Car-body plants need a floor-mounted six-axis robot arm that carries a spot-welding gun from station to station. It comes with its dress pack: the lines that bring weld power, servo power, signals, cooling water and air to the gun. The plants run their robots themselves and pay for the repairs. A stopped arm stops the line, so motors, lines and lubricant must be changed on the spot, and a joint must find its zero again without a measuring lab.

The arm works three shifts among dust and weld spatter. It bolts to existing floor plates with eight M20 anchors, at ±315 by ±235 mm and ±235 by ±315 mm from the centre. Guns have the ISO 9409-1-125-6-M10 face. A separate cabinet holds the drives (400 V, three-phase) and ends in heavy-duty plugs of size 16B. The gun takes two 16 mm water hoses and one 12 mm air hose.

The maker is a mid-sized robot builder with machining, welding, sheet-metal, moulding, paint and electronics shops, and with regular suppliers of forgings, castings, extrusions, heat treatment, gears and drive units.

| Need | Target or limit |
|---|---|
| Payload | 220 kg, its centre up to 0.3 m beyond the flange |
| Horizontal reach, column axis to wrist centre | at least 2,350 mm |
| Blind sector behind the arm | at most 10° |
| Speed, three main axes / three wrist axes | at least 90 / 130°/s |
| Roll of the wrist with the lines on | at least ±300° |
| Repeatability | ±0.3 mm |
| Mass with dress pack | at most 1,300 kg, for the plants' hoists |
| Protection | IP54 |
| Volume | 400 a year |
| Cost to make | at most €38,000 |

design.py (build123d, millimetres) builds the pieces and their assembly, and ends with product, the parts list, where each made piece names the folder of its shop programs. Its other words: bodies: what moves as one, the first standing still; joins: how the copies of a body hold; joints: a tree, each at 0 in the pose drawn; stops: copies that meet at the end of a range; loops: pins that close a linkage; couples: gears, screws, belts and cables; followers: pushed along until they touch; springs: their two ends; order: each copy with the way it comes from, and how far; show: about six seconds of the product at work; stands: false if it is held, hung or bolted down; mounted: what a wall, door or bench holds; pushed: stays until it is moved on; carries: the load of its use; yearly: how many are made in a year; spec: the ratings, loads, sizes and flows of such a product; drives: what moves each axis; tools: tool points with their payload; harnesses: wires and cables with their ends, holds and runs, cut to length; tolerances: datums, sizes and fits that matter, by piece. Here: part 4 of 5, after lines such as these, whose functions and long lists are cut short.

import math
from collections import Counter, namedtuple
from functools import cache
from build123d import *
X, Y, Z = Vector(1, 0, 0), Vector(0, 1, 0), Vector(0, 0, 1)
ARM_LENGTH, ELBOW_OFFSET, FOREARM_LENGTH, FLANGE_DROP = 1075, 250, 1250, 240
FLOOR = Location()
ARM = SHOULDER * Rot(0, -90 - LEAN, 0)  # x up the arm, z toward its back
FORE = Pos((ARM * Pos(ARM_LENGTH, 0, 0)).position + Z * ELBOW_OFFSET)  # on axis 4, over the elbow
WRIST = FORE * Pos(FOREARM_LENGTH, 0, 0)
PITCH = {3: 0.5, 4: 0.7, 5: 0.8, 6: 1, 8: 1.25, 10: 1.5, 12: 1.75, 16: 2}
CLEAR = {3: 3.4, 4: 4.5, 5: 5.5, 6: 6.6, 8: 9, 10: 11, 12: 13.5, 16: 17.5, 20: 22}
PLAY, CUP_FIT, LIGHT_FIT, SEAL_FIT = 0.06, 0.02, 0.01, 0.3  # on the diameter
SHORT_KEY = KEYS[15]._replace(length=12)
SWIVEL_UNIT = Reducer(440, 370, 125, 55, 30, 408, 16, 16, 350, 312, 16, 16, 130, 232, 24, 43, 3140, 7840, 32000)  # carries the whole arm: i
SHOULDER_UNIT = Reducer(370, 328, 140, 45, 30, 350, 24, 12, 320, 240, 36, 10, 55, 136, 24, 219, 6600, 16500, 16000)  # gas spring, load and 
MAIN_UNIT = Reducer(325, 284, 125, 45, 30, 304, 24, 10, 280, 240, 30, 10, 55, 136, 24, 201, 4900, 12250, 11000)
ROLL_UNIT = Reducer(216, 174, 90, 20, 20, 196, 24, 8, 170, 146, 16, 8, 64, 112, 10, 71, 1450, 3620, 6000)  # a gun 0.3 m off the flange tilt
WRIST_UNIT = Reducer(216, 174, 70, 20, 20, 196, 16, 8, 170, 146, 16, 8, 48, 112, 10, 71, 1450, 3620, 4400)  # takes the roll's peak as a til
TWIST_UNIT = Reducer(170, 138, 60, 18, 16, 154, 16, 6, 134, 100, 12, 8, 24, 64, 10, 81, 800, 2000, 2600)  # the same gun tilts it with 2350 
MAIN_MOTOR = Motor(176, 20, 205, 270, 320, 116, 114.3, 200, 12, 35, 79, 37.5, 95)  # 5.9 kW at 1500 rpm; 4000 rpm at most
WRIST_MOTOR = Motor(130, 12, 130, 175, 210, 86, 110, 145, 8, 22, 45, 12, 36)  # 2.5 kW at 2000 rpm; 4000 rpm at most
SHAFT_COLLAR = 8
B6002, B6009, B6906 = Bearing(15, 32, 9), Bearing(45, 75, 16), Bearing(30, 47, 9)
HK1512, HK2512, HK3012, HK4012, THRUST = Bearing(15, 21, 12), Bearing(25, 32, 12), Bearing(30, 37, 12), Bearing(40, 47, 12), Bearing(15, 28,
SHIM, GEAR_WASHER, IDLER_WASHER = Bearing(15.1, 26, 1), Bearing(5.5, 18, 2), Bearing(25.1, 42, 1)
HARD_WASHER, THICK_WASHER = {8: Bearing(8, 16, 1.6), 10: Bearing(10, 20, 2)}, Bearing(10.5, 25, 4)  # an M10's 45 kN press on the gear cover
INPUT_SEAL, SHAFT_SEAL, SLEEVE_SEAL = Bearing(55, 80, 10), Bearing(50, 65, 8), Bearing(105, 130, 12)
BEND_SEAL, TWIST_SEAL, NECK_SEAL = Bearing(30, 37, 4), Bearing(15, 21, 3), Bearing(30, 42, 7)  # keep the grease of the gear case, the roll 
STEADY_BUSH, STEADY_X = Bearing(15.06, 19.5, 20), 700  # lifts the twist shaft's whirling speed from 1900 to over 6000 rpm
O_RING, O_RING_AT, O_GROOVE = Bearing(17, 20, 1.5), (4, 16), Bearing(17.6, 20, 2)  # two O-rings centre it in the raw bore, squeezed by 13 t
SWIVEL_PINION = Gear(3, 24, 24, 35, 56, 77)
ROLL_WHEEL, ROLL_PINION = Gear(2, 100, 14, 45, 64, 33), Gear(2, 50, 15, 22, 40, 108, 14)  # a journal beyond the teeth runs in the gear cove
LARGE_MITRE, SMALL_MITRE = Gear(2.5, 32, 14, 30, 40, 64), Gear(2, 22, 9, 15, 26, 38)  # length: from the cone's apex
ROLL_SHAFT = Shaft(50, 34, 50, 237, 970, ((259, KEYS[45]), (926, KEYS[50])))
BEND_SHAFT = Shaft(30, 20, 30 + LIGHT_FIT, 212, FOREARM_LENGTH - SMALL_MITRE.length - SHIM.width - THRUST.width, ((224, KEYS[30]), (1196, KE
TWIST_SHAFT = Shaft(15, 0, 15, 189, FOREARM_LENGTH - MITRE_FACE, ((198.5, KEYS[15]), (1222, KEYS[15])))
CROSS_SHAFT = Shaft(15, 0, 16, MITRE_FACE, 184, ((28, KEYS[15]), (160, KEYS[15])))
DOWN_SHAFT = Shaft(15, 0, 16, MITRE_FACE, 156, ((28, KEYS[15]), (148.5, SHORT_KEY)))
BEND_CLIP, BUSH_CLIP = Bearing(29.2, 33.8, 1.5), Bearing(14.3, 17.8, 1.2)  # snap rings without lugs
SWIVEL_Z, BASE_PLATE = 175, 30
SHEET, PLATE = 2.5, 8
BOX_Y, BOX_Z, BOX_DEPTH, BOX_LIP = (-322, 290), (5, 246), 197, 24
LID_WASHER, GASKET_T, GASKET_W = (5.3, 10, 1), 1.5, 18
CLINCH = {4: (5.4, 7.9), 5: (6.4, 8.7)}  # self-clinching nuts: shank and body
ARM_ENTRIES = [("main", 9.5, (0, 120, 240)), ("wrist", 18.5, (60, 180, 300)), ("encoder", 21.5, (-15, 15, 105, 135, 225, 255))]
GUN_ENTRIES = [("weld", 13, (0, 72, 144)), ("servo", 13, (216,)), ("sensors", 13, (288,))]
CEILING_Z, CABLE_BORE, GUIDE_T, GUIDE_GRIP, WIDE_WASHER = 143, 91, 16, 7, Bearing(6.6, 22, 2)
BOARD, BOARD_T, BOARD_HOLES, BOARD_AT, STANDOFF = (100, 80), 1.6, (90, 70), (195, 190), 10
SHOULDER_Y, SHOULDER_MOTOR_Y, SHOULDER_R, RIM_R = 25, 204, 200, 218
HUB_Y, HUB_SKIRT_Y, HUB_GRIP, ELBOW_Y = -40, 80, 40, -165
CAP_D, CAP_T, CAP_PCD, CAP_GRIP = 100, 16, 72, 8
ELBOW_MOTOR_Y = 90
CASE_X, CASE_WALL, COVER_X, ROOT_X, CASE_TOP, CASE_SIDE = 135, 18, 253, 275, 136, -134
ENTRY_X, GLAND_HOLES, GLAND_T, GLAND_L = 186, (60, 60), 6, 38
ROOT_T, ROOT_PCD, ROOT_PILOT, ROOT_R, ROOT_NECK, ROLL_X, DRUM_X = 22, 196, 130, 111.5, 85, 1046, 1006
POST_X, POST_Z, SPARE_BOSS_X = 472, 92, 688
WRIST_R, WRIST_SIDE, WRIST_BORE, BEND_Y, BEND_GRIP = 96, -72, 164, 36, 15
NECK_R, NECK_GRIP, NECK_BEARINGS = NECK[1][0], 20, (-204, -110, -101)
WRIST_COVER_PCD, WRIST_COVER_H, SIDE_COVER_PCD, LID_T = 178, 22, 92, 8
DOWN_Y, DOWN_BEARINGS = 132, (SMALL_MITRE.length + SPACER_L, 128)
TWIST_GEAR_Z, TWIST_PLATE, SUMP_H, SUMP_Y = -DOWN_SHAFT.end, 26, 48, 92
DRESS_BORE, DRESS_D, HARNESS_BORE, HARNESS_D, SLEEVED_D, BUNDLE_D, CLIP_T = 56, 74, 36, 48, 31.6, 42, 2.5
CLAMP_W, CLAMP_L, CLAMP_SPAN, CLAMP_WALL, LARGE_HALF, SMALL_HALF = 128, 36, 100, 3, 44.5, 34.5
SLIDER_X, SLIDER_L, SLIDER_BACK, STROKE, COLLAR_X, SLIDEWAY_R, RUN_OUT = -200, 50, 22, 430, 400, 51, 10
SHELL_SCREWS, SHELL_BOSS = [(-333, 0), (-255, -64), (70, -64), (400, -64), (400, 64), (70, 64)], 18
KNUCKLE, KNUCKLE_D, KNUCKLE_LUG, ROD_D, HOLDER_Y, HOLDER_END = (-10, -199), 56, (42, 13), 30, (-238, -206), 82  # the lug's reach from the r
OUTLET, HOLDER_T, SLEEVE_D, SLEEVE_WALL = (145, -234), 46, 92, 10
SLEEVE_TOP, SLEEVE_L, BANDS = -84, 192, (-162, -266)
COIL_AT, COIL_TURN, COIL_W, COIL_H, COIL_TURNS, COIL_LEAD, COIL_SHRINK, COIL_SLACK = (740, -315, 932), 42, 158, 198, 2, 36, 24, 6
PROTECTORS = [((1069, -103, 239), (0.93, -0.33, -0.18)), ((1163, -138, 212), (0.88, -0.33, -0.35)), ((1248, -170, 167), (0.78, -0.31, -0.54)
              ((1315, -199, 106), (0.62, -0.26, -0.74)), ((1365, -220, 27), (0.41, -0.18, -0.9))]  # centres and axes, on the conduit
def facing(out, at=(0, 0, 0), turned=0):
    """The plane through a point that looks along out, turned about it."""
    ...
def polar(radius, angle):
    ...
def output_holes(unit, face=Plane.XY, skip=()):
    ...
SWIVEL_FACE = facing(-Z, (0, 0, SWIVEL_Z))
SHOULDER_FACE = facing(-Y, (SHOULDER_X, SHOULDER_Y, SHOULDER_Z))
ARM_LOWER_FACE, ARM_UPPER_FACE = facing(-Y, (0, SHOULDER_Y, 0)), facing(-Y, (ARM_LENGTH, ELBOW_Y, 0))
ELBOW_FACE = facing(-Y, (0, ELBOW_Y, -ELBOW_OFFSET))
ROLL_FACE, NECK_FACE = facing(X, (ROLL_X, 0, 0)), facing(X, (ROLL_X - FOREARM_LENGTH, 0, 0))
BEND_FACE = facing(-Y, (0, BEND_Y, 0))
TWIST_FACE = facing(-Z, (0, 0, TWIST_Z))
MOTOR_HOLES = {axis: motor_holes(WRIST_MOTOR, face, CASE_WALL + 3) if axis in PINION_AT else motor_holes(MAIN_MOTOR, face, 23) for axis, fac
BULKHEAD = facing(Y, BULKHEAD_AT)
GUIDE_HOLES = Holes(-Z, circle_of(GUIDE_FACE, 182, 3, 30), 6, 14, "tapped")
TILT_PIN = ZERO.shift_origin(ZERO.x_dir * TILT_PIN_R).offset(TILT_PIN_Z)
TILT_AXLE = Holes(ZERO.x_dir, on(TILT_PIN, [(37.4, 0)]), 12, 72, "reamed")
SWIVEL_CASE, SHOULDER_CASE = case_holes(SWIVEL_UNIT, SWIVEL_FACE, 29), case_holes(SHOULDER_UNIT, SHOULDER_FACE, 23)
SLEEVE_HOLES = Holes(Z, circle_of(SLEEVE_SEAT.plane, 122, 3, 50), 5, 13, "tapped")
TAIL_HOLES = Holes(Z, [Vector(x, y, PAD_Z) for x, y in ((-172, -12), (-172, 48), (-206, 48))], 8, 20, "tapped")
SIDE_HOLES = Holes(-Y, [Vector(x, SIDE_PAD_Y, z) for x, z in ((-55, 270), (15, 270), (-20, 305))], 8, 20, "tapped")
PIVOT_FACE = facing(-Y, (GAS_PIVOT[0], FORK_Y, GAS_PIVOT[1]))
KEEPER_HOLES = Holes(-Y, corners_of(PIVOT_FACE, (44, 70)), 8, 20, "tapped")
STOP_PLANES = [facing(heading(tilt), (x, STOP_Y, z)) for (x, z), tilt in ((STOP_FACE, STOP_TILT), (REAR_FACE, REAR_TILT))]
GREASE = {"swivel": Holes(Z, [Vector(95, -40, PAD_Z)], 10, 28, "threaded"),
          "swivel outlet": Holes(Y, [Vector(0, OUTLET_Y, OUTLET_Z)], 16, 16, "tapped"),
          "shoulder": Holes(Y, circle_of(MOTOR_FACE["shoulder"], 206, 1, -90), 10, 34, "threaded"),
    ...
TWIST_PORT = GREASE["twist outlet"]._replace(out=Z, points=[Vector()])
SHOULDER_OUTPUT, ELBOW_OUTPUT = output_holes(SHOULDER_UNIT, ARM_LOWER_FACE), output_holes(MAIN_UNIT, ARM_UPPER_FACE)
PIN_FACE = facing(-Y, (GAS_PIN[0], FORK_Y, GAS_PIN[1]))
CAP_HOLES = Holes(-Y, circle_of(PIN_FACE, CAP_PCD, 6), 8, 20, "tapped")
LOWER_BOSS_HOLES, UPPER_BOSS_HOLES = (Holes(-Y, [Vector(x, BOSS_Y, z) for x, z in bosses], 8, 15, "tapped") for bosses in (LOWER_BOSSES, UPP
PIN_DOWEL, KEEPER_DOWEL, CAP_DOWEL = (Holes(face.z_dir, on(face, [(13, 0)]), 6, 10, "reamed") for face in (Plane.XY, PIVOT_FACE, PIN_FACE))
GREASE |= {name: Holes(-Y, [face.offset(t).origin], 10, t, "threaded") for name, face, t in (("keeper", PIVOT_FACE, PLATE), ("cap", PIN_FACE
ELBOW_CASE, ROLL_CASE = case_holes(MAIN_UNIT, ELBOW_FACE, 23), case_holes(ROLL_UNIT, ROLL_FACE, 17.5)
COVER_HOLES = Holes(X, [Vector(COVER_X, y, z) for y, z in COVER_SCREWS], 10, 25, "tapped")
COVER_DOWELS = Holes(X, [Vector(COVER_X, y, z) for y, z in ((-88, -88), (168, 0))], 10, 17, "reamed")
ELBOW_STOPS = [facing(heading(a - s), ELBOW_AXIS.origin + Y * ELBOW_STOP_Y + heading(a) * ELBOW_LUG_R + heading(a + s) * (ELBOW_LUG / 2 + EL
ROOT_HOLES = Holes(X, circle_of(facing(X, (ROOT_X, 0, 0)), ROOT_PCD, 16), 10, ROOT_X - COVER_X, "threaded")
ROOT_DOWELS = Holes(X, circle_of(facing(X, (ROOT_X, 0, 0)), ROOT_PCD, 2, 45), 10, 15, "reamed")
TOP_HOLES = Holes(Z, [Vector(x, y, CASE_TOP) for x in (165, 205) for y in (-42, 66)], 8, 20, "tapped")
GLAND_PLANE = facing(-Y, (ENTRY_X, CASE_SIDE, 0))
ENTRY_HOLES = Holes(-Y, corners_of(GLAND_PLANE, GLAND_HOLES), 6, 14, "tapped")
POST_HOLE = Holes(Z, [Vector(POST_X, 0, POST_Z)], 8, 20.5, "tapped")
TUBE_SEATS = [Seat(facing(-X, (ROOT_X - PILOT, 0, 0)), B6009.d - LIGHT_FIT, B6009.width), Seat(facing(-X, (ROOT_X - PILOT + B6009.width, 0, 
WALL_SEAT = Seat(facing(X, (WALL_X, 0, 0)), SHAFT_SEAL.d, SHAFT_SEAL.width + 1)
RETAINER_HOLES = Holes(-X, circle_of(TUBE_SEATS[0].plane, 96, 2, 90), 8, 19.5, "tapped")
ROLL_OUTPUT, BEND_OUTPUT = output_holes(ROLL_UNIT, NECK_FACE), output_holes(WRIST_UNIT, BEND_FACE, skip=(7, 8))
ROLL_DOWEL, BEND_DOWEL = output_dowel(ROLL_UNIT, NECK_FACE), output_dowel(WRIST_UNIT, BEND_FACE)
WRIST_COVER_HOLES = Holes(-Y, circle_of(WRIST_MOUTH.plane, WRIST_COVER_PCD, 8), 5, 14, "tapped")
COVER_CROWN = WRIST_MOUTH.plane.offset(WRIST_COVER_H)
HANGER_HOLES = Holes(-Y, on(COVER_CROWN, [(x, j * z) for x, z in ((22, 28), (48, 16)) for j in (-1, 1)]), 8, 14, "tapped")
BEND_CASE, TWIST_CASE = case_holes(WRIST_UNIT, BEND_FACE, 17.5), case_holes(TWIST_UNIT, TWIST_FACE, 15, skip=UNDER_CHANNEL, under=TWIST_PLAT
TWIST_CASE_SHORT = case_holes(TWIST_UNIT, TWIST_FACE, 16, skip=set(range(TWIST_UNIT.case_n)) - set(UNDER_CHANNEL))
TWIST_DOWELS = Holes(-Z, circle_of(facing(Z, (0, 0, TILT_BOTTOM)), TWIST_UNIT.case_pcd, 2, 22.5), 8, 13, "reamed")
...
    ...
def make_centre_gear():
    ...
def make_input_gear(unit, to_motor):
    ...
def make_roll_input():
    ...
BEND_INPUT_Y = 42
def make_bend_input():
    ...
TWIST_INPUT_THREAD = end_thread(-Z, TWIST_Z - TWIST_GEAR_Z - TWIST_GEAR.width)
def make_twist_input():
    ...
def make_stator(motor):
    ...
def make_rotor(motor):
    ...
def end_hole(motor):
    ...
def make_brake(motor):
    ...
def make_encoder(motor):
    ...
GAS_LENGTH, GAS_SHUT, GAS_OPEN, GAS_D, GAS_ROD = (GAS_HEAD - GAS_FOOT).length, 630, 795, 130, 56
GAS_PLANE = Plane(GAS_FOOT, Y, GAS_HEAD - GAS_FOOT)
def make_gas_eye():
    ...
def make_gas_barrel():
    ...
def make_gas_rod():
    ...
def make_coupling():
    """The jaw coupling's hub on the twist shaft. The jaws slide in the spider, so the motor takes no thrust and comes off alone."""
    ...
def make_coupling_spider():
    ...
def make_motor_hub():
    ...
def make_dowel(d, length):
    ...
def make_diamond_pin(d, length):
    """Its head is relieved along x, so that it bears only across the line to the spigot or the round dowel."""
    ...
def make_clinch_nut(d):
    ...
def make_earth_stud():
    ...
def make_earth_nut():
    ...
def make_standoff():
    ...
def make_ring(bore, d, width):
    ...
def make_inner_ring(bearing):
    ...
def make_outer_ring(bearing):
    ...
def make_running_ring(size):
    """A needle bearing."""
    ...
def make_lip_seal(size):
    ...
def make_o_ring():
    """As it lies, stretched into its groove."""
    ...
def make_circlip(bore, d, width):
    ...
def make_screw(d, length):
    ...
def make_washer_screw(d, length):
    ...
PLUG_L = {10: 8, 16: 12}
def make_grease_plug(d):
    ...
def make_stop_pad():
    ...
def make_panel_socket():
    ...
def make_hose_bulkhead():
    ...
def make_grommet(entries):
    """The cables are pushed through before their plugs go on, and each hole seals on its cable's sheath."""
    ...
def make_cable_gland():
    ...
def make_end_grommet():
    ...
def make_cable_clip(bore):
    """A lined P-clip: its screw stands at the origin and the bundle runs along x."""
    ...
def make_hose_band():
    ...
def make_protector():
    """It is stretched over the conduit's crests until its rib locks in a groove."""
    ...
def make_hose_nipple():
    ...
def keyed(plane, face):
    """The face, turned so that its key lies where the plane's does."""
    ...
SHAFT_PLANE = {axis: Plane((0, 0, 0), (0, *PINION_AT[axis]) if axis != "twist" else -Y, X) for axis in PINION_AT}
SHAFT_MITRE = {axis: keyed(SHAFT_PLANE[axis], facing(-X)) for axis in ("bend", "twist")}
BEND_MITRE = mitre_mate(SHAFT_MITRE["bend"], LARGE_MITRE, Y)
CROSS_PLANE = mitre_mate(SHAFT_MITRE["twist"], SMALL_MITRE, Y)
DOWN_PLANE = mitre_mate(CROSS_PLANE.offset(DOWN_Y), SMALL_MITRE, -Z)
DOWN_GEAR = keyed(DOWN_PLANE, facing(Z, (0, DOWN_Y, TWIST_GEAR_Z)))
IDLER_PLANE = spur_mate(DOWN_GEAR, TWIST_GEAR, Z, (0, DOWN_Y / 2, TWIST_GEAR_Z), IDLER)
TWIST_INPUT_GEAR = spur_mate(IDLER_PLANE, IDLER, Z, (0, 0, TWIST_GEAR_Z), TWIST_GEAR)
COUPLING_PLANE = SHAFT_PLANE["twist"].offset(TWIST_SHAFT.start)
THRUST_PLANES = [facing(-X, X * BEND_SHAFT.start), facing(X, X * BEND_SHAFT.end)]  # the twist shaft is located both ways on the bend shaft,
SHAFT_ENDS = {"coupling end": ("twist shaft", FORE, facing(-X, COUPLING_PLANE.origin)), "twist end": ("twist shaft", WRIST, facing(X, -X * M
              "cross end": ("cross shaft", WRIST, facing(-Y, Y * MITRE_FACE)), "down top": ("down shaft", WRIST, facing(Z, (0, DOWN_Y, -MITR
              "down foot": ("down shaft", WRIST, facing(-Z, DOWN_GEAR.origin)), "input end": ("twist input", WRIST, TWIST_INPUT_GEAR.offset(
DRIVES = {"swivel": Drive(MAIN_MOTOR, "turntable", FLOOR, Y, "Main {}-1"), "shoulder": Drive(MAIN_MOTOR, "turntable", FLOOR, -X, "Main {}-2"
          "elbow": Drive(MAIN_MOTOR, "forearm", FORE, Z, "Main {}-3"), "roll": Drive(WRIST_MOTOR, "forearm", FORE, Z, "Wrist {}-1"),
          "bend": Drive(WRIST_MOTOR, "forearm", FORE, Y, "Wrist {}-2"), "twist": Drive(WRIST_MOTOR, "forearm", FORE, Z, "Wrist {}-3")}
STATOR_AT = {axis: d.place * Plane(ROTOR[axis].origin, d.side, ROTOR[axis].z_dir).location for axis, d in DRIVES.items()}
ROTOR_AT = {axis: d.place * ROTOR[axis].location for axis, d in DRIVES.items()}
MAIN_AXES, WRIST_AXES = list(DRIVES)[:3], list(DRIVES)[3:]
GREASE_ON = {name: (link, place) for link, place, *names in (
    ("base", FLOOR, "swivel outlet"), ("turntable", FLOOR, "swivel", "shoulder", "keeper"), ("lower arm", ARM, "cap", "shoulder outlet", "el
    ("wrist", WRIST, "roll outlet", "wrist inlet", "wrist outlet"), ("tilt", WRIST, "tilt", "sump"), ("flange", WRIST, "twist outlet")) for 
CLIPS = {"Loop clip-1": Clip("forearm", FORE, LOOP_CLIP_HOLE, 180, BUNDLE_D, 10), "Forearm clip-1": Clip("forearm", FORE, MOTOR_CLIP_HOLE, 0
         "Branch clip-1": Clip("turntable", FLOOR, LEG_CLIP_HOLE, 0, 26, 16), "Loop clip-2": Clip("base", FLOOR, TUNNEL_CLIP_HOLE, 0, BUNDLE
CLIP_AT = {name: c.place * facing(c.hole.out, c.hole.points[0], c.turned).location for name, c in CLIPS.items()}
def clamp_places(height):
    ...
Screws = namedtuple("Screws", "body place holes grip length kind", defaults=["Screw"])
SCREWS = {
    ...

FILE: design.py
    "swivel case": Screws("turntable", FLOOR, SWIVEL_CASE, SWIVEL_UNIT.flange, 55),
    "sleeve": Screws("turntable", FLOOR, SLEEVE_HOLES, 5, 16),
    "shoulder case": Screws("turntable", FLOOR, SHOULDER_CASE, SHOULDER_UNIT.flange, 50),
    "keeper": Screws("turntable", FLOOR, KEEPER_HOLES, PLATE, 25, "Painted screw"),
    "tail plate": Screws("turntable", FLOOR, TAIL_HOLES, PLATE, 25),
    "side plate": Screws("turntable", FLOOR, SIDE_HOLES, PLATE, 25),
    "shoulder output": Screws("lower arm", ARM, SHOULDER_OUTPUT, HUB_GRIP, 60),
    "elbow output": Screws("lower arm", ARM, ELBOW_OUTPUT, HUB_GRIP, 60),
    "cap": Screws("lower arm", ARM, CAP_HOLES, CAP_GRIP, 25, "Painted screw"),
    "lower plate": Screws("lower arm", ARM, LOWER_BOSS_HOLES, PLATE, 20),
    "upper plate": Screws("lower arm", ARM, UPPER_BOSS_HOLES, PLATE, 20),
    "elbow case": Screws("forearm", FORE, ELBOW_CASE, MAIN_UNIT.flange, 50),
    "gland": Screws("forearm", FORE, ENTRY_HOLES, GLAND_T, 16),
    "gear cover": Screws("forearm", FORE, COVER_HOLES, COVER_GRIP, 35, "Washer screw"),
    "tube": Screws("forearm", FORE, ROOT_HOLES, ROOT_T + THICK_WASHER.width, 45),
    "retainer": Screws("forearm", FORE, RETAINER_HOLES, 3, 20),
    "roll case": Screws("forearm", FORE, ROLL_CASE, ROLL_UNIT.flange, 35),
    "retractor plate": Screws("forearm", FORE, TOP_HOLES, PLATE, 25),
    "post": Screws("forearm", FORE, POST_HOLE, CASE_TOP + PLATE - POST_Z, 70),
    "feet": Screws("forearm", RETRACTOR, FOOT_HOLES, FOOT_GRIP, 25),
    "shell": Screws("forearm", RETRACTOR, SHELL_HOLES, SHELL_BOSS, 30),
    "roll output": Screws("wrist", WRIST, ROLL_OUTPUT, NECK_GRIP, 35, "Washer screw"),
    "bend output": Screws("wrist", WRIST, BEND_OUTPUT, BEND_GRIP, 30, "Washer screw"),
    "wrist cover": Screws("wrist", WRIST, WRIST_COVER_HOLES, LID_T, 20),
    "bend case": Screws("tilt", WRIST, BEND_CASE, WRIST_UNIT.flange, 35),
    "side cover": Screws("tilt", WRIST, SIDE_COVER_HOLES, LID_T, 20),
    "sump": Screws("tilt", WRIST, SUMP_HOLES, SUMP_GRIP, 55),
    "twist case": Screws("tilt", WRIST, TWIST_CASE, TWIST_PLATE + TWIST_UNIT.flange, 55),
    "twist case short": Screws("tilt", WRIST, TWIST_CASE_SHORT, TWIST_UNIT.flange, 30),
    "idler": Screws("tilt", WRIST, IDLER_HOLE, IDLER_SEAT.depth + IDLER_GRIP, 25),
    "twist output": Screws("flange", WRIST, TWIST_OUTPUT, 11, 25),
    "hanger": Screws("wrist", WRIST, HANGER_HOLES, PLATE, 20),
    "knuckle": Screws("wrist", WRIST, KNUCKLE_PINCH, KNUCKLE_LUG[1] + SLIT / 2, 25),
    "lap": Screws("wrist", WRIST, LAP_HOLES, LUG, 30),
    "holder pinch": Screws("wrist", WRIST, HOLDER_PINCH, LUG + SLIT / 2, 30),
    **{axis + " motor": Screws(d.body, d.place, MOTOR_HOLES[axis], d.motor.flange, 40 if d.motor is MAIN_MOTOR else 25) for axis, d in DRIVES.items()},
    "swivel pinion": Screws("swivel rotor", ROTOR_AT["swivel"], end_hole(MAIN_MOTOR), 9, 25),
    **{axis + " pinion": Screws(axis + " rotor", ROTOR_AT[axis], end_hole(WRIST_MOTOR), 6, 20) for axis in ("roll", "bend")},
    **{name: Screws(link, place * face.location, end_thread(Z, 0), GEAR_WASHER.width, 12) for name, (link, place, face) in SHAFT_ENDS.items()},
    **{name: Screws(c.body, c.place, c.hole, CLIP_T, c.screw) for name, c in CLIPS.items()},

    **{name: Screws(s.body, s.place, stack_holes(name), 2 * sum(s.halves) + SHEET, s.screw) for name, s in STACKS.items()},
}


def screws(d, length, kind="Screw"):
    piece = make_washer_screw(d, length) if kind == "Washer screw" else make_screw(d, length)
    return [s.place * facing(s.holes.out, p + s.holes.out * s.grip).location * piece for s in SCREWS.values() if (s.holes.d, s.length, s.kind) == (d, length, kind) for p in s.holes.points]


def driven_into(place, holes):
    return [place * facing(holes.out, p - holes.out * holes.depth).location for p in holes.points]


def relieved_toward(place, holes, partner):
    """The place of a diamond pin in the last of the holes."""
    at = holes.points[-1]
    return place * Plane(at - holes.out * holes.depth, at - partner, holes.out).location


def behind(holes):
    return [facing(-holes.out, p - holes.out * holes.depth).location for p in holes.points]


def copies(piece, place, *planes):
    return [place * (p.location if isinstance(p, Plane) else p) * piece for p in planes]


def plugs(d):
    return copies(make_grease_plug(d), FLOOR, *(GREASE_ON[name][1] * facing(port.out, p).location for name, port in GREASE.items() if port.d == d for p in port.points))


def shaft_rings(shaft, place, plane):
    ring, places = SHAFT_RINGS[shaft]
    return copies(make_circlip(*ring), place, *(plane.offset(at + ring.width) for at in places))


def seals_in(shaft, size):
    """Each lip looks toward the grease beyond its needle cup."""
    rear, front = cup_seats(shaft)
    return copies(make_lip_seal(size), FORE, facing(-X, X * rear[2]), facing(X, X * front[1]))


def key_places(place, plane, shaft):
    return [place * plane.offset(height).location for height, _ in shaft.keys]


NECK_PLANES = [facing(X, (x, 0, 0)) for x in NECK_BEARINGS]
B6002_PLANES = [*(DOWN_PLANE.offset(h) for h in DOWN_BEARINGS), CROSS_PLANE.offset(CROSS_BEARING_Y)]
ROLL_KEYS, DOWN_KEYS = key_places(FORE, SHAFT_PLANE["roll"], ROLL_SHAFT), key_places(WRIST, DOWN_PLANE, DOWN_SHAFT)
OUTPUT_PINS = [relieved_toward(WRIST, hole, face.origin) for hole, face in ((ROLL_DOWEL, NECK_FACE), (BEND_DOWEL, BEND_FACE))]
OUTLET_PLANE = facing(Z, (*OUTLET, SLEEVE_TOP), 20)
COIL = Plane(COIL_AT, (*polar(1, COIL_TURN), 0), (*polar(1, COIL_TURN - 90), 0))
TAILS = {"water in": (148, -222, 20, 230), "water out": (114, -156, 24, 161), "air": (84, -250, 0, 253), "weld": (126, -190, -12, 192)}  # in the coil's plane, and the length
TAIL_AT = {name: COIL.from_local_coords((x, y, z + COIL_TURNS * COIL_LEAD)) for name, (x, y, z, _) in TAILS.items()}
NIPPLES = {"water in": "Hose nipple-1", "water out": "Hose nipple-2"}

if __name__ == "__main__":
    assembly = Compound(children=[
        FLOOR * make_base(),  # Base-1
        FLOOR * make_base_cover(),  # Base cover-1
        FLOOR * make_turntable(),  # Turntable-1
        ARM * make_lower_arm(),  # Lower arm-1
        FORE * make_elbow_housing(),  # Elbow housing-1
        FORE * make_gear_cover(),  # Gear cover-1
        FORE * make_forearm_tube(),  # Forearm tube-1
        WRIST * make_wrist_body(),  # Wrist body-1
        WRIST * make_wrist_cover(),  # Wrist cover-1
        WRIST * make_tilt_housing(),  # Tilt housing-1
        WRIST * make_side_cover(),  # Side cover-1
        WRIST * make_twist_housing(),  # Twist housing-1
        WRIST * make_tool_flange(),  # Tool flange-1
        FLOOR * make_cable_sleeve(),  # Cable sleeve-1
        FLOOR * make_sleeve_liner(),  # Sleeve liner-1
        FLOOR * make_cable_guide(),  # Cable guide-1
        SWIVEL_FACE.location * make_reducer_case(SWIVEL_UNIT),  # Swivel reducer case-1
        SWIVEL_FACE.location * make_reducer_carrier(SWIVEL_UNIT),  # Swivel reducer carrier-1
        SWIVEL_FACE.location * make_centre_gear(),  # Centre gear-1
        SHOULDER_FACE.location * make_reducer_case(SHOULDER_UNIT),  # Shoulder reducer case-1
        ARM * ARM_LOWER_FACE.location * make_reducer_carrier(SHOULDER_UNIT),  # Shoulder reducer carrier-1
        SHOULDER_FACE.location * make_input_gear(SHOULDER_UNIT, SHOULDER_MOTOR_Y - SHOULDER_Y),  # Shoulder input gear-1
        FORE * ELBOW_FACE.location * make_reducer_case(MAIN_UNIT),  # Main reducer case-1
        ARM * ARM_UPPER_FACE.location * make_reducer_carrier(MAIN_UNIT),  # Main reducer carrier-1
        FORE * ELBOW_FACE.location * make_input_gear(MAIN_UNIT, ELBOW_MOTOR_Y - ELBOW_Y),  # Elbow input gear-1
        WRIST * NECK_FACE.location * make_reducer_case(ROLL_UNIT),  # Roll reducer case-1
        WRIST * NECK_FACE.location * make_reducer_carrier(ROLL_UNIT),  # Roll reducer carrier-1
        WRIST * BEND_FACE.location * make_reducer_case(WRIST_UNIT),  # Wrist reducer case-1
        WRIST * BEND_FACE.location * make_reducer_carrier(WRIST_UNIT),  # Wrist reducer carrier-1
        FORE * SHAFT_PLANE["roll"].offset(ROLL_X).location * make_roll_input(),  # Roll input gear-1
        WRIST * keyed(BEND_MITRE, BEND_FACE).location * make_bend_input(),  # Bend input gear-1
        WRIST * TWIST_FACE.location * make_reducer_case(TWIST_UNIT),  # Twist reducer case-1
        WRIST * TWIST_FACE.location * make_reducer_carrier(TWIST_UNIT),  # Twist reducer carrier-1
        WRIST * keyed(TWIST_INPUT_GEAR, TWIST_FACE).location * make_twist_input(),  # Twist input gear-1
        *copies(make_stator(MAIN_MOTOR), FLOOR, *map(STATOR_AT.get, MAIN_AXES)),  # Main stator
        *copies(make_brake(MAIN_MOTOR), FLOOR, *map(STATOR_AT.get, MAIN_AXES)),  # Main brake
        *copies(make_encoder(MAIN_MOTOR), FLOOR, *map(STATOR_AT.get, MAIN_AXES)),  # Main encoder
        *copies(make_rotor(MAIN_MOTOR), FLOOR, *map(ROTOR_AT.get, MAIN_AXES)),  # Main rotor
        *copies(make_stator(WRIST_MOTOR), FLOOR, *map(STATOR_AT.get, WRIST_AXES)),  # Wrist stator
        *copies(make_brake(WRIST_MOTOR), FLOOR, *map(STATOR_AT.get, WRIST_AXES)),  # Wrist brake
        *copies(make_encoder(WRIST_MOTOR), FLOOR, *map(STATOR_AT.get, WRIST_AXES)),  # Wrist encoder
        *copies(make_rotor(WRIST_MOTOR), FLOOR, *map(ROTOR_AT.get, WRIST_AXES)),  # Wrist rotor
        ROTOR_AT["swivel"] * Pos(0, 0, SHAFT_COLLAR) * make_swivel_pinion(),  # Swivel pinion-1
        ROTOR_AT["roll"] * Pos(0, 0, SHAFT_COLLAR) * make_roll_pinion(),  # Roll pinion-1
        ROTOR_AT["bend"] * Pos(0, 0, SHAFT_COLLAR) * make_bend_pinion(),  # Bend pinion-1
        ROTOR_AT["swivel"] * Pos(0, 0, SHAFT_COLLAR + SWIVEL_PINION.length) * make_ring(CLEAR[8], 44, 3),  # Large end washer-1
        *[ROTOR_AT[axis] * Pos(0, 0, SHAFT_COLLAR + KEYED_LENGTH) * make_ring(CLEAR[8], 28, 3) for axis in ("roll", "bend")],  # End washer
        *copies(make_ring(CLEAR[8], 28, 3), FORE, *(facing(-X, p) for p in RETAINER_HOLES.points)),  # Bearing washer
        *copies(make_ring(*THICK_WASHER), FORE, *(facing(X, p + X * ROOT_T) for p in ROOT_HOLES.points)),  # Thick washer
        *copies(make_ring(*WIDE_WASHER), FLOOR, *(facing(-Z, p - Z * GUIDE_GRIP) for p in GUIDE_HOLES.points)),  # Wide washer
        *copies(make_running_ring(HK4012), FORE, *(facing(X, seat.plane.origin) for seat in PINION_SEATS)),  # Pinion needle bearing
        FORE * keyed(SHAFT_PLANE["roll"], facing(-X, (ROLL_SHAFT.start + ROLL_WHEEL.length, 0, 0))).location * make_roll_wheel(),  # Roll wheel-1
        FORE * SHAFT_PLANE["bend"].offset(BEND_SHAFT.start).location * make_bend_wheel(),  # Bend wheel-1
        FORE * COUPLING_PLANE.location * make_coupling(),  # Coupling-1
        FORE * COUPLING_PLANE.location * make_coupling_spider(),  # Coupling spider-1
        FORE * COUPLING_PLANE.location * make_motor_hub(),  # Coupling hub-1
        FORE * SHAFT_PLANE["roll"].location * make_roll_shaft(),  # Roll shaft-1
        FORE * SHAFT_PLANE["bend"].location * make_bend_shaft(),  # Bend shaft-1
        FORE * SHAFT_PLANE["twist"].location * make_twist_shaft(),  # Twist shaft-1
        WRIST * CROSS_PLANE.location * make_cross_shaft(),  # Cross shaft-1
        WRIST * DOWN_PLANE.location * make_down_shaft(),  # Down shaft-1
        ROLL_KEYS[0] * make_key(ROLL_WHEEL.bore),  # Roll key-1
        ROLL_KEYS[1] * make_key(ROLL_SHAFT.d),  # Long key-1
        DOWN_KEYS[1] * make_key(DOWN_SHAFT.d, SHORT_KEY),  # Short key-1
        *copies(make_key(BEND_SHAFT.d), FLOOR, *key_places(FORE, SHAFT_PLANE["bend"], BEND_SHAFT)),  # Bend key
        *copies(make_key(TWIST_SHAFT.d), FLOOR, *key_places(FORE, SHAFT_PLANE["twist"], TWIST_SHAFT), *key_places(WRIST, CROSS_PLANE, CROSS_SHAFT), DOWN_KEYS[0]),  # Twist key
        *copies(make_mitre(LARGE_MITRE), WRIST, SHAFT_MITRE["bend"], BEND_MITRE),  # Large mitre
        *copies(make_mitre(SMALL_MITRE), WRIST, SHAFT_MITRE["twist"], CROSS_PLANE, CROSS_PLANE.offset(DOWN_Y), DOWN_PLANE),  # Small mitre
        *copies(make_twist_gear(), WRIST, DOWN_GEAR, TWIST_INPUT_GEAR),  # Twist gear
        WRIST * IDLER_PLANE.location * make_idler(),  # Idler-1
        WRIST * IDLER_SEAT.plane.location * make_idler_pin(),  # Idler pin-1
        WRIST * IDLER_SEAT.plane.location * make_ring(*IDLER_WASHER),  # Idler washer-1
        WRIST * IDLER_PLANE.offset(1).location * make_running_ring(HK2512),  # Idler needle bearing-1
        *copies(make_running_ring(THRUST), FORE, *THRUST_PLANES),  # Thrust bearing
        *copies(make_ring(*SHIM), FLOOR, *(FORE * plane.offset(THRUST.width).location for plane in THRUST_PLANES), WRIST * CROSS_PLANE.offset(SMALL_MITRE.length).location),  # Shim
        *copies(make_ring(*GEAR_WASHER), FLOOR, *(place * face.location for _, place, face in SHAFT_ENDS.values())),  # Gear washer
        *shaft_rings(CROSS_SHAFT, WRIST, CROSS_PLANE),  # Shaft circlip
        *shaft_rings(ROLL_SHAFT, FORE, SHAFT_PLANE["roll"]),  # Wheel circlip
        *shaft_rings(BEND_SHAFT, FORE, SHAFT_PLANE["bend"]),  # Large snap ring
        *shaft_rings(TWIST_SHAFT, FORE, SHAFT_PLANE["twist"]),  # Small snap ring
        *copies(make_inner_ring(B6009), FORE, facing(X, TUBE_SEATS[0].plane.origin)),  # Bearing 6009 inner
        *copies(make_outer_ring(B6009), FORE, facing(X, TUBE_SEATS[0].plane.origin)),  # Bearing 6009 outer
        *copies(make_inner_ring(B6906), WRIST, *NECK_PLANES),  # Bearing 6906 inner
        *copies(make_outer_ring(B6906), WRIST, *NECK_PLANES),  # Bearing 6906 outer
        *copies(make_inner_ring(B6002), WRIST, *B6002_PLANES),  # Bearing 6002 inner
        *copies(make_outer_ring(B6002), WRIST, *B6002_PLANES),  # Bearing 6002 outer
        *copies(make_running_ring(HK3012), FORE, *(facing(X, (x, 0, 0)) for x in (ROLL_SHAFT.start, ROLL_SHAFT.end - HK3012.width))),  # Large needle bearing
        *copies(make_running_ring(HK1512), FORE, *(facing(X, (x, 0, 0)) for x in (BEND_SHAFT.start, BEND_SHAFT.end - HK1512.width)), facing(Y, (FOREARM_LENGTH, BEND_INPUT_Y, 0))),  # Small needle bearing
        WRIST * NECK_PLANES[0].offset(B6906.width).location * make_neck_spacer(),  # Neck spacer-1
        WRIST * B6002_PLANES[0].offset(B6002.width).location * make_down_spacer(),  # Down spacer-1
        WRIST * NECK_FACE.offset(-NECK_RING_T).location * make_neck_ring(),  # Neck ring-1
        WRIST * NECK_PLANES[2].offset(B6906.width + BEND_CLIP.width).location * make_large_spacer(),  # Large spacer-1
        *copies(make_small_spacer(), WRIST, DOWN_PLANE.offset(SMALL_MITRE.length), CROSS_PLANE.offset(DOWN_Y + SMALL_MITRE.length), B6002_PLANES[1].offset(B6002.width)),  # Small spacer
        WRIST * CIRCLIP_GROOVE.plane.location * make_circlip(27.3, CIRCLIP_GROOVE.d, 1.2),  # Circlip-1
        FORE * facing(X, X * STEADY_X).location * make_steady_bush(),  # Steady bush-1
        *copies(make_o_ring(), FORE, *(facing(X, X * (STEADY_X + at)) for at in O_RING_AT)),  # O-ring
        *seals_in(ROLL_SHAFT, BEND_SEAL),  # Bend shaft seal
        *seals_in(BEND_SHAFT, TWIST_SEAL),  # Twist shaft seal
        WRIST * NECK_FACE.offset(NECK_SEAL.width + 1 - NECK_RING_T).reverse().location * make_lip_seal(NECK_SEAL),  # Neck seal-1
        FLOOR * Pos(0, 0, SWIVEL_Z + 3) * make_lip_seal(SLEEVE_SEAL),  # Sleeve seal-1
        *copies(make_lip_seal(INPUT_SEAL), FLOOR, *(ROTOR_AT[axis] * Pos(0, 0, 11) for axis in ("shoulder", "elbow"))),  # Input seal
        *copies(make_lip_seal(SHAFT_SEAL), FORE, facing(X, TUBE_SEATS[1].plane.origin + X), WALL_SEAT.plane.offset(-WALL_SEAT.depth)),  # Shaft seal
        *plugs(10),  # Grease plug
        *plugs(16),  # Drain plug
        GAS_PLANE.location * make_gas_barrel(),  # Gas spring barrel-1
        GAS_PLANE.offset(GAS_LENGTH).location * make_gas_rod(),  # Gas spring rod-1
        *copies(make_gas_eye(), GAS_PLANE.location, Pos(0, 0, 0), Pos(0, 0, GAS_LENGTH) * Rot(180, 0, 0)),  # Gas spring eye
        *copies(make_pivot_pin(), FLOOR, PIVOT_FACE, ARM * PIN_FACE.location),  # Pivot pin
        ARM * make_pin_cap(),  # Pin cap-1
        FLOOR * make_keeper_plate(),  # Keeper plate-1
        *copies(make_stop_pad(), FLOOR, *STOP_PLANES, *(FORE * plane.location for plane in ELBOW_STOPS)),  # Stop pad
        TILT_PIN.location * make_stop_pin(),  # Stop pin-1
        *copies(make_dowel(TILT_AXLE.d + CUP_FIT, 70), FLOOR, *driven_into(FLOOR, TILT_AXLE)),  # Stop axle
        *copies(make_dowel(10, 30), FLOOR, driven_into(FORE, COVER_DOWELS)[0], *driven_into(FORE, ROOT_DOWELS), *driven_into(WRIST, SUMP_DOWELS)),  # Dowel 10x30
        *copies(make_diamond_pin(10, 30), FLOOR, relieved_toward(FORE, COVER_DOWELS, COVER_DOWELS.points[0]), *OUTPUT_PINS),  # Diamond pin 10x30
        relieved_toward(RETRACTOR, SHELL_DOWELS, SHELL_DOWELS.points[0]) * make_diamond_pin(6, 16),  # Diamond pin 6x16-1
        *copies(make_dowel(8, 55), FLOOR, *driven_into(WRIST, TWIST_DOWELS)),  # Dowel 8x55
        *copies(make_dowel(6, 16), FLOOR, *driven_into(FLOOR, KEEPER_DOWEL), *driven_into(ARM, CAP_DOWEL), driven_into(RETRACTOR, SHELL_DOWELS)[0]),  # Dowel 6x16
        FLOOR * make_connector_box(),  # Connector box-1
        FLOOR * make_box_lid(),  # Box lid-1
        *copies(make_lid_seal(), FLOOR, FLOOR, Pos(0, sum(BOX_Y), sum(BOX_Z)) * Rot(180, 0, 0)),  # Lid seal
        *copies(make_lip_gasket(), FLOOR, FLOOR, Pos(LID_HOLES.points[2] - LID_HOLES.points[0])),  # Lip gasket
        *copies(make_ring(*LID_WASHER), FLOOR, *(facing(-X, p) for p in LID_HOLES.points)),  # Lid washer
        *[place * make_clinch_nut(4) for holes in PANEL_HOLES.values() for place in behind(holes)],  # Clinch nut M4
        *[place * make_clinch_nut(5) for place in behind(LID_HOLES)],  # Clinch nut M5
        *copies(make_panel_socket(), FLOOR, PANELS["power"], PANELS["signal"], PANELS["gun"]),  # Panel socket
        BULKHEAD.location * make_hose_bulkhead(),  # Hose bulkhead-1
        GROMMETS[0].location * make_grommet(ARM_ENTRIES),  # Grommet-1
        GROMMETS[1].location * make_grommet(GUN_ENTRIES),  # Gun grommet-1
        *copies(make_earth_stud(), FLOOR, *(plane.offset(-SHEET) for plane in EARTHS.values())),  # Earth stud
        *copies(make_ring(6.4, 11, TOOTHED_T), FLOOR, *EARTHS.values()),  # Earth washer
        *copies(make_earth_nut(), FLOOR, *(plane.offset(TOOTHED_T + LUG_T[name]) for name, plane in EARTHS.items())),  # Earth nut
        BOARD_PLANE.location * make_battery_board(),  # Battery board-1
        *copies(make_standoff(), FLOOR, *(facing(-X, p + X * STANDOFF) for p in STANDOFFS.points)),  # Standoff
        FLOOR * make_tail_plate(),  # Tail plate-1
        FLOOR * make_side_plate(),  # Side plate-1
        ARM * make_lower_holder_plate(),  # Lower holder plate-1
        ARM * make_upper_holder_plate(),  # Upper holder plate-1
        *copies(make_large_clamp(), FLOOR, *clamp_places(LARGE_HALF)),  # Large clamp
        *copies(make_small_clamp(), FLOOR, *clamp_places(SMALL_HALF)),  # Small clamp
        *copies(make_clamp_cover(), FLOOR, *(s.place * s.plane.offset(2 * sum(s.halves)).location for s in STACKS.values())),  # Clamp cover
        *copies(make_cable_clip(BUNDLE_D), FLOOR, CLIP_AT["Loop clip-1"], CLIP_AT["Loop clip-2"]),  # Loop clip
        CLIP_AT["Forearm clip-1"] * make_cable_clip(CLIPS["Forearm clip-1"].bore),  # Forearm clip-1
        CLIP_AT["Branch clip-1"] * make_cable_clip(CLIPS["Branch clip-1"].bore),  # Branch clip-1
        FORE * GLAND_PLANE.location * make_cable_gland(),  # Cable gland-1
        FORE * Pos(POST_HOLE.points[0]) * make_post(),  # Post-1
        FORE * make_retractor_plate(),  # Retractor plate-1
        RETRACTOR * make_lower_shell(),  # Lower shell-1
        RETRACTOR * make_upper_shell(),  # Upper shell-1
        RETRACTOR * facing(X, (SLIDER_X, 0, 0)).location * make_slider(),  # Slider-1
        RETRACTOR * facing(X, (SLIDER_X + SLIDER_BACK, 0, 0)).location * make_retractor_spring(),  # Retractor spring-1
        RETRACTOR * facing(X, (COLLAR_X, 0, 0)).location * make_retractor_collar(),  # Retractor collar-1
        *copies(make_protector(), FORE, *(facing(Vector(along).normalized(), at) for at, along in PROTECTORS)),  # Protector
        WRIST * make_holder_plate(),  # Holder plate-1
        WRIST * COVER_CROWN.location * Pos(*KNUCKLE) * make_holder_rod(),  # Holder rod-1
        WRIST * make_sleeve_clamp(),  # Sleeve clamp-1
        WRIST * make_holder_arm(),  # Holder arm-1
        WRIST * OUTLET_PLANE.location * make_end_sleeve(),  # End sleeve-1
        WRIST * OUTLET_PLANE.offset(-SLEEVE_L).location * make_end_grommet(),  # End grommet-1
        *copies(make_hose_band(), WRIST, *(OUTLET_PLANE.offset(z - SLEEVE_TOP) for z in BANDS)),  # Hose band
        *copies(make_hose_nipple(), FLOOR, *(Pos(TAIL_AT[name]) for name in NIPPLES)),  # Hose nipple
        *screws(3, 6),  # Screw M3x6
        *screws(4, 10),  # Screw M4x10
        *screws(5, 8),  # Screw M5x8
        *screws(5, 12),  # Screw M5x12
        *screws(5, 16),  # Screw M5x16
        *screws(5, 20),  # Screw M5x20
        *screws(6, 10),  # Screw M6x10
        *screws(6, 12),  # Screw M6x12
        *screws(6, 16),  # Screw M6x16
        *screws(6, 20),  # Screw M6x20
        *screws(6, 25),  # Screw M6x25
        *screws(6, 30),  # Screw M6x30
        *screws(6, 55),  # Screw M6x55
        *screws(8, 20),  # Screw M8x20
        *screws(8, 25),  # Screw M8x25
        *screws(8, 30),  # Screw M8x30
        *screws(8, 35),  # Screw M8x35
        *screws(8, 70),  # Screw M8x70
        *screws(8, 80),  # Screw M8x80
        *screws(8, 100),  # Screw M8x100
        *screws(8, 170),  # Screw M8x170
        *screws(10, 45),  # Screw M10x45
        *screws(10, 50),  # Screw M10x50
        *screws(10, 60),  # Screw M10x60
        *screws(12, 40),  # Screw M12x40

        *screws(12, 50),  # Screw M12x50
        *screws(16, 55),  # Screw M16x55
        *screws(8, 30, "Washer screw"),  # Washer screw M8x30
        *screws(8, 35, "Washer screw"),  # Washer screw M8x35
        *screws(10, 35, "Washer screw"),  # Washer screw M10x35
        *screws(8, 25, "Painted screw"),  # Painted screw M8x25
    ])


# ================================================================ The product
def numbered(sets):
    """The copies' names for each (set, piece, count), in the order in which they stand in the assembly."""
    used, names = Counter(), {}
    for name, piece, count in sets:
        names[name] = [f"{piece}-{used[piece] + k + 1}" for k in range(count)]
        used[piece] += count
    return names


SCREW = numbered((name, f"{s.kind} M{s.holes.d}x{s.length}", len(s.holes.points)) for name, s in SCREWS.items())
PLUG = numbered((name, "Grease plug" if holes.d == 10 else "Drain plug", len(holes.points)) for name, holes in GREASE.items())
NUT = numbered((name, f"Clinch nut M{holes.d}", len(holes.points)) for name, holes in (PANEL_HOLES | {"lid": LID_HOLES}).items())
HALVES = numbered(((name, h), "Large clamp" if h == LARGE_HALF else "Small clamp", 2) for name, stack in STACKS.items() for h in stack.halves)
STACKED = {name: [*(half for h in stack.halves for half in HALVES[name, h]), f"Clamp cover-{k + 1}"] for k, (name, stack) in enumerate(STACKS.items())}
RETAINERS, PINION_CUPS, O_RINGS = ([f"{piece}-{n}" for n in (1, 2)] for piece in ("Bearing washer", "Pinion needle bearing", "O-ring"))
GUIDE_WASHERS = [f"Wide washer-{k + 1}" for k in range(len(GUIDE_HOLES.points))]
ROOT_WASHERS = [f"Thick washer-{k + 1}" for k in range(len(ROOT_HOLES.points))]
END_WASHER = numbered((name, "Gear washer", 1) for name in SHAFT_ENDS)
DOWEL = numbered([("cover", "Dowel 10x30", 1), ("root", "Dowel 10x30", 2), ("sump", "Dowel 10x30", 2), ("twist", "Dowel 8x55", 2), *((name, "Dowel 6x16", 1) for name in ("keeper", "cap", "shell")),
                  *((name, "Diamond pin 10x30", 1) for name in ("cover diamond", "roll", "bend")), ("shell diamond", "Diamond pin 6x16", 1)])
DOWELLED = {"cover": ("forearm", "Elbow housing-1"), "root": ("forearm", "Gear cover-1"), "roll": ("wrist", "Roll reducer carrier-1"), "bend": ("wrist", "Wrist reducer carrier-1"), "twist": ("tilt", "Tilt housing-1"),
            "keeper": ("turntable", "Pivot pin-1"), "cap": ("lower arm", "Pivot pin-2"), "shell": ("forearm", "Lower shell-1"),
            "sump": ("tilt", "Tilt housing-1"), "cover diamond": ("forearm", "Elbow housing-1"), "shell diamond": ("forearm", "Lower shell-1")}
RINGS = [f"Protector-{k + 1}" for k in range(len(PROTECTORS))]

YELLOW, BLACK, GREY = "#e4c348 paint", "black paint", "#4a4e57 paint"
IRON, CAST_ALU, ALU, GEAR_STEEL, SHAFTING, MILD = "ductile iron", "aluminium A356", "aluminium 6061-T6", "case-hardening steel 16MnCr5", "hardened shaft steel", "mild steel S235"
ACETAL, BRONZE = "acetal (POM)", "sintered bronze"
MADE = [(IRON, YELLOW, ["Base", "Turntable", "Lower arm", "Tilt housing"]),
        (CAST_ALU, YELLOW, ["Elbow housing", "Forearm tube", "Wrist body"]),  # heat-treated to T6 before they are machined
        (CAST_ALU, GREY, ["Upper shell", "Lower shell"]),
        (ALU, YELLOW, ["Gear cover", "Twist housing", "Wrist cover", "Side cover"]),
        (ALU, BLACK, ["Sleeve clamp", "Holder arm", "Post"]),
        (GEAR_STEEL, "steel", ["Swivel pinion", "Roll pinion", "Bend pinion", "Roll wheel", "Bend wheel", "Twist gear", "Idler", "Idler pin", "Pivot pin"]),
        (SHAFTING, "steel", ["Roll shaft", "Bend shaft", "Twist shaft", "Cross shaft", "Down shaft"]),
        ("steel C45", "blackened steel", ["Tool flange", "Stop pin", "Cable sleeve"]),
        ("steel C45", "steel", ["Neck spacer", "Down spacer", "Neck ring", "Large spacer", "Small spacer"]),
        (MILD, YELLOW, ["Pin cap", "Keeper plate"]),
        (MILD, BLACK, ["Tail plate", "Side plate", "Lower holder plate", "Upper holder plate", "Retractor plate"]),
        ("steel DC01", BLACK, ["Connector box", "Box lid", "Clamp cover", "Base cover"]),
        ("PA6", "black plastic", ["Large clamp", "Small clamp", "Retractor collar", "End sleeve"]),
        (ACETAL, "black plastic", ["Slider"]),
        ("spring steel", "blackened steel", ["Retractor spring"]),
        ("FR4", "green plastic", ["Battery board"]),
        (ACETAL, "black plastic", ["Sleeve liner", "Cable guide"]),
        (BRONZE, "bronze", ["Steady bush"]),
        (MILD, BLACK, ["Holder plate", "Holder rod"])]


def threads(holes):
    return [{"male": False, "d": holes.d, "pitch": PITCH[holes.d], "from": p, "to": p - holes.out * holes.depth} for p in holes.points]


def bought(name, grams, finish="steel", material="steel", **more):
    return {"bought": name, "grams": grams, "finish": finish, "material": material, **more}


def reducer_name(unit, bearings, gear="input gear"):
    hollow = "hollow " * (unit in (SWIVEL_UNIT, ROLL_UNIT, WRIST_UNIT))
    return f"{hollow}cycloidal reducer with {bearings} main bearings, seal and {gear}, {unit.ratio}:1, {unit.mean} N m mean, {unit.peak} N m peak, tilting moment {unit.tilt} N m"


SWIVEL_REDUCER = reducer_name(SWIVEL_UNIT, "tapered roller", "centre gear")
SHOULDER_REDUCER, MAIN_REDUCER = (reducer_name(unit, "angular ball") for unit in (SHOULDER_UNIT, MAIN_UNIT))
ROLL_REDUCER, WRIST_REDUCER, TWIST_REDUCER = (reducer_name(unit, "tapered roller") for unit in (ROLL_UNIT, WRIST_UNIT, TWIST_UNIT))
MAIN_SERVO = "AC servo motor 400 V 5.9 kW with shaft seal, 24 V brake and 17-bit absolute encoder"
WRIST_SERVO = "AC servo motor 400 V 2.5 kW with shaft seal, 24 V brake and 17-bit absolute encoder"
GAS_SPRING = "nitrogen gas spring 32 kN at 13 MPa, stroke 165, with self-aligning eyes"
BOUGHT = {
    "Swivel reducer case": bought(SWIVEL_REDUCER, 24000, YELLOW),
    "Swivel reducer carrier": bought(SWIVEL_REDUCER, 50000, threads=threads(output_holes(SWIVEL_UNIT))),
    "Centre gear": bought(SWIVEL_REDUCER, 8000),
    "Shoulder reducer case": bought(SHOULDER_REDUCER, 20000, YELLOW),
    "Shoulder reducer carrier": bought(SHOULDER_REDUCER, 56000, threads=threads(output_holes(SHOULDER_UNIT))),
    "Main reducer case": bought(MAIN_REDUCER, 14000, YELLOW),
    "Main reducer carrier": bought(MAIN_REDUCER, 38000, threads=threads(output_holes(MAIN_UNIT))),
    "Shoulder input gear": bought(SHOULDER_REDUCER, 2400),
    "Elbow input gear": bought(MAIN_REDUCER, 3800),
    "Roll reducer case": bought(ROLL_REDUCER, 5000, YELLOW),
    "Roll reducer carrier": bought(ROLL_REDUCER, 9600, threads=threads(output_holes(ROLL_UNIT))),
    "Wrist reducer case": bought(WRIST_REDUCER, 3900, YELLOW),
    "Wrist reducer carrier": bought(WRIST_REDUCER, 8000, threads=threads(output_holes(WRIST_UNIT))),
    "Roll input gear": bought(ROLL_REDUCER, 1700),
    "Bend input gear": bought(WRIST_REDUCER, 700),
    "Twist reducer case": bought(TWIST_REDUCER, 2700, YELLOW),
    "Twist reducer carrier": bought(TWIST_REDUCER, 4200, threads=threads(output_holes(TWIST_UNIT)) + threads(TWIST_PORT)),
    "Twist input gear": bought(TWIST_REDUCER, 240, threads=threads(TWIST_INPUT_THREAD)),
    "Main stator": bought(MAIN_SERVO, 17500, BLACK),
    "Main rotor": bought(MAIN_SERVO, 8000, threads=threads(end_hole(MAIN_MOTOR))),
    "Main brake": bought(MAIN_SERVO, 4000, BLACK),
    "Main encoder": bought(MAIN_SERVO, 500, BLACK, "aluminium"),
    "Wrist stator": bought(WRIST_SERVO, 6300, GREY),
    "Wrist rotor": bought(WRIST_SERVO, 2700, threads=threads(end_hole(WRIST_MOTOR))),
    "Wrist brake": bought(WRIST_SERVO, 1700, GREY),
    "Wrist encoder": bought(WRIST_SERVO, 300, BLACK, "aluminium"),
    "Gas spring barrel": bought(GAS_SPRING, 13000, BLACK),
    "Gas spring rod": bought(GAS_SPRING, 6100, "chrome"),
    "Gas spring eye": bought(GAS_SPRING, 3500, YELLOW),
    "Large mitre": bought("carburised and lapped mitre gear, module 2.5, 32 teeth, backlash 0.12, bore 30 keyed and ground for a light shrink fit", 375),
    "Small mitre": bought("carburised and lapped mitre gear, module 2, 22 teeth, backlash 0.1, bore 15 keyed and ground for a light shrink fit", 85),
    "Coupling": bought("keyed hub of a backlash-free jaw coupling size 24, bore 15", 360),
    "Coupling hub": bought("keyed hub of a backlash-free jaw coupling size 24, bore 22", 330),
    "Coupling spider": bought("preloaded spider of a backlash-free jaw coupling size 24, 64 Shore D, 75 N m", 15, "green plastic", "TPU"),
    "Gear washer": bought("large washer ISO 7094, 5.5 x 18 x 2", 3.6),
    "Shim": bought("hardened shim 15 x 26, picked from 0.5 to 1.5 thick", 2.8),
    "Thrust bearing": bought("needle thrust bearing with its race washers, 15 x 28 x 4", 11),
    "Idler washer": bought("hardened thrust washer AS2542", 7),
    "Idler needle bearing": bought("drawn cup needle bearing HK2512", 21),
    "Shaft circlip": bought("external circlip DIN 471, 15 x 1", 0.8, "blackened steel", "spring steel"),
    "Wheel circlip": bought("external circlip DIN 471, 45 x 1.75", 8, "blackened steel", "spring steel"),
    "Large snap ring": bought("snap ring for a shaft of 30, 1.5 thick", 2.5, "blackened steel", "spring steel"),
    "Small snap ring": bought("snap ring for a shaft of 15, 1.2 thick", 0.8, "blackened steel", "spring steel"),
    "Wide washer": bought("washer ISO 7094, 6.6 x 22 x 2", 5.4),
    "Thick washer": bought("hardened washer DIN 7349, 10.5 x 25 x 4", 12.5, YELLOW),
    "Pinion needle bearing": bought("drawn cup needle bearing HK4012", 30),
    "Stop axle": bought("hardened dowel pin with puller thread ISO 8735, 12 x 70", 60),
    **{f"Dowel {size}": {"bought": f"ISO2338 {size}"} for size in ("6x16", "8x55", "10x30")},
    **{f"Diamond pin {size}": bought(f"diamond locating pin {size}, shank n6, head d7, hardened", grams) for size, grams in (("10x30", 16), ("6x16", 3))},
    "Large end washer": bought("shaft end washer 9 x 44 x 3", 34),
    "End washer": bought("large washer ISO 7094, 9 x 28 x 3", 13),
    "Roll key": bought("parallel key DIN 6885-3 6x4x18 for shaft 45", 3.2),
    "Long key": bought("parallel key DIN 6885-3 6x4x56", 10),
    "Short key": bought("parallel key DIN 6885 5x5x12", 2.2),
    "Bend key": bought("parallel key DIN 6885-3 6x4x18 for shaft 30", 3.2),
    "Twist key": bought("parallel key DIN 6885 5x5x16", 3),
    "Bearing 6009 inner": bought("ball bearing 6009, 45 x 75 x 16", 80),
    "Bearing 6009 outer": bought("ball bearing 6009, 45 x 75 x 16", 160),
    "Bearing 6906 inner": bought("ball bearing 6906, 30 x 47 x 9", 17),
    "Bearing 6906 outer": bought("ball bearing 6906, 30 x 47 x 9", 33),
    "Bearing 6002 inner": {"bought": "BEARING 6002"},
    "Bearing 6002 outer": {"bought": "BEARING 6002"},
    "Large needle bearing": bought("drawn cup needle bearing HK3012", 23),
    "Small needle bearing": bought("drawn cup needle bearing HK1512", 11),
    "Input seal": bought("radial lip seal 55 x 80 x 10", 35, "black rubber", "rubber FKM"),
    "Shaft seal": bought("radial lip seal 50 x 65 x 8", 18, "black rubber", "rubber FKM"),
    "Bend shaft seal": bought("lip seal for needle cups, 30 x 37 x 4", 3, "black rubber", "rubber FKM"),
    "Twist shaft seal": bought("lip seal for needle cups, 15 x 21 x 3", 1, "black rubber", "rubber FKM"),
    "Neck seal": bought("radial lip seal 30 x 42 x 7", 8, "black rubber", "rubber FKM"),
    "Sleeve seal": bought("radial lip seal 105 x 130 x 12", 85, "black rubber", "rubber FKM"),
    "O-ring": bought(f"O-ring {O_RING.bore} x {O_RING.width}", 0.2, "black rubber", "rubber FKM"),
    "Circlip": bought("internal circlip DIN 472, 32 x 1.2", 2.5, "blackened steel", "spring steel"),
    "Bearing washer": bought("large washer ISO 7094, 9 x 28 x 3", 13),
    **{name: bought(f"socket screw plug M{d} with sealing collar", grams, YELLOW, threads=[{"male": True, "d": d, "pitch": PITCH[d], "from": [0, 0, 0], "to": [0, 0, -PLUG_L[d]]}])
       for name, d, grams in (("Grease plug", 10, 7), ("Drain plug", 16, 24))},
    "Stop pad": bought("polyurethane crash buffer 40 x 14 on a steel disc with M8 stud", 45, "black rubber", "TPU", threads=[{"male": True, "d": 8, "pitch": 1.25, "from": [0, 0, 0], "to": [0, 0, -12]}]),
    "Panel socket": bought("heavy-duty bulkhead socket size 16B with a four-module 690 V insert, two earth terminals and flange gasket", 240, "#8b9096 paint", "aluminium"),
    "Hose bulkhead": bought("bulkhead plate with three self-closing hose couplings and flange gasket", 320, "brass", "brass"),
    "Grommet": bought("multi-hole cable entry grommet IP65 for hole 60, twelve cables", 45, "black rubber", "rubber CR"),
    "Gun grommet": bought("multi-hole cable entry grommet IP65 for hole 60, five cables", 50, "black rubber", "rubber CR"),
    "End grommet": bought("cable star grommet for conduit 56", 120, "#c98a45 plastic", "TPU"),
    "Cable gland": bought("flange gland for a sleeved bundle of 32, with strain relief", 110, "black plastic", "PA6"),
    "Earth stud": {"bought": "STUD M6x16"},
    "Earth washer": bought("toothed lock washer DIN 6798 M6", 0.3, "zinc steel"),
    **{f"Clinch nut M{d}": {"bought": f"CLINCH M{d}"} for d in CLINCH},
    "Lid seal": bought("soft self-adhesive EPDM foam strip 10 x 4.5", 6, "black rubber", "foam"),
    "Lip gasket": bought("soft self-adhesive EPDM foam strip 18 x 1.5, punched", 1, "black rubber", "foam"),
    "Lid washer": {"bought": "ISO7089 M5"},
    "Earth nut": {"bought": "ISO4032 M6"},
    "Standoff": {"bought": f"STANDOFF M3x{STANDOFF}"},
    "Loop clip": bought("lined P-clip DIN 3016, 42", 40, "zinc steel"),
    "Forearm clip": bought("lined P-clip DIN 3016, 31", 32, "zinc steel"),
    "Branch clip": bought("lined P-clip DIN 3016, 26", 24, "zinc steel"),
    "Hose band": bought("bolt hose clamp 92 to 97, stainless", 110, "chrome", "stainless steel 304"),
    "Protector": bought("polyurethane protector ring for conduit 56, with a rib that locks in its groove", 220, "black plastic", "TPU"),
    "Hose nipple": bought("self-closing coupling nipple for hose 16 x 12", 70, "brass", "brass"),
    **{f"{s.kind} M{s.holes.d}x{s.length}": {"bought": f"ISO4762 M{s.holes.d}x{s.length}"} for s in SCREWS.values() if s.kind != "Washer screw"},
    **{f"Washer screw M{d}x{length}": bought(f"socket cap screw M{d}x{length} with captive hardened washer, ISO 10644", grams, YELLOW,
                                             threads=[{"male": True, "d": d, "pitch": PITCH[d], "from": [0, 0, 0], "to": [0, 0, HARD_WASHER[d].width - length]}])
       for d, length, grams in ((8, 30, 19), (8, 35, 21), (10, 35, 37))},
}
for name in ("shoulder output", "elbow case", "cap", "tube", "roll case", "wrist cover", "sump"):  # heads that are painted over once tightened
    BOUGHT[f"{SCREWS[name].kind} M{SCREWS[name].holes.d}x{SCREWS[name].length}"]["finish"] = YELLOW


def motor_of(axis, parts=("stator", "brake", "encoder", "rotor")):
    return [DRIVES[axis].name.format(part) for part in parts]


def rings_of(size, *numbers, sides=("inner", "outer")):
    return [f"Bearing {size} {side}-{n}" for n in numbers for side in sides]


BODIES = {
    "base": ["Base-1", "Cable guide-1", *GUIDE_WASHERS],
    "turntable": ["Turntable-1", "Swivel reducer case-1", "Shoulder reducer case-1", "Cable sleeve-1", "Sleeve liner-1", "Input seal-1", "Pivot pin-1", "Keeper plate-1", "Stop pad-1", "Stop pad-2", "Tail plate-1", "Side plate-1"],
    "lower arm": ["Lower arm-1", "Shoulder reducer carrier-1", "Main reducer carrier-1", "Pivot pin-2", "Pin cap-1", "Lower holder plate-1", "Upper holder plate-1"],
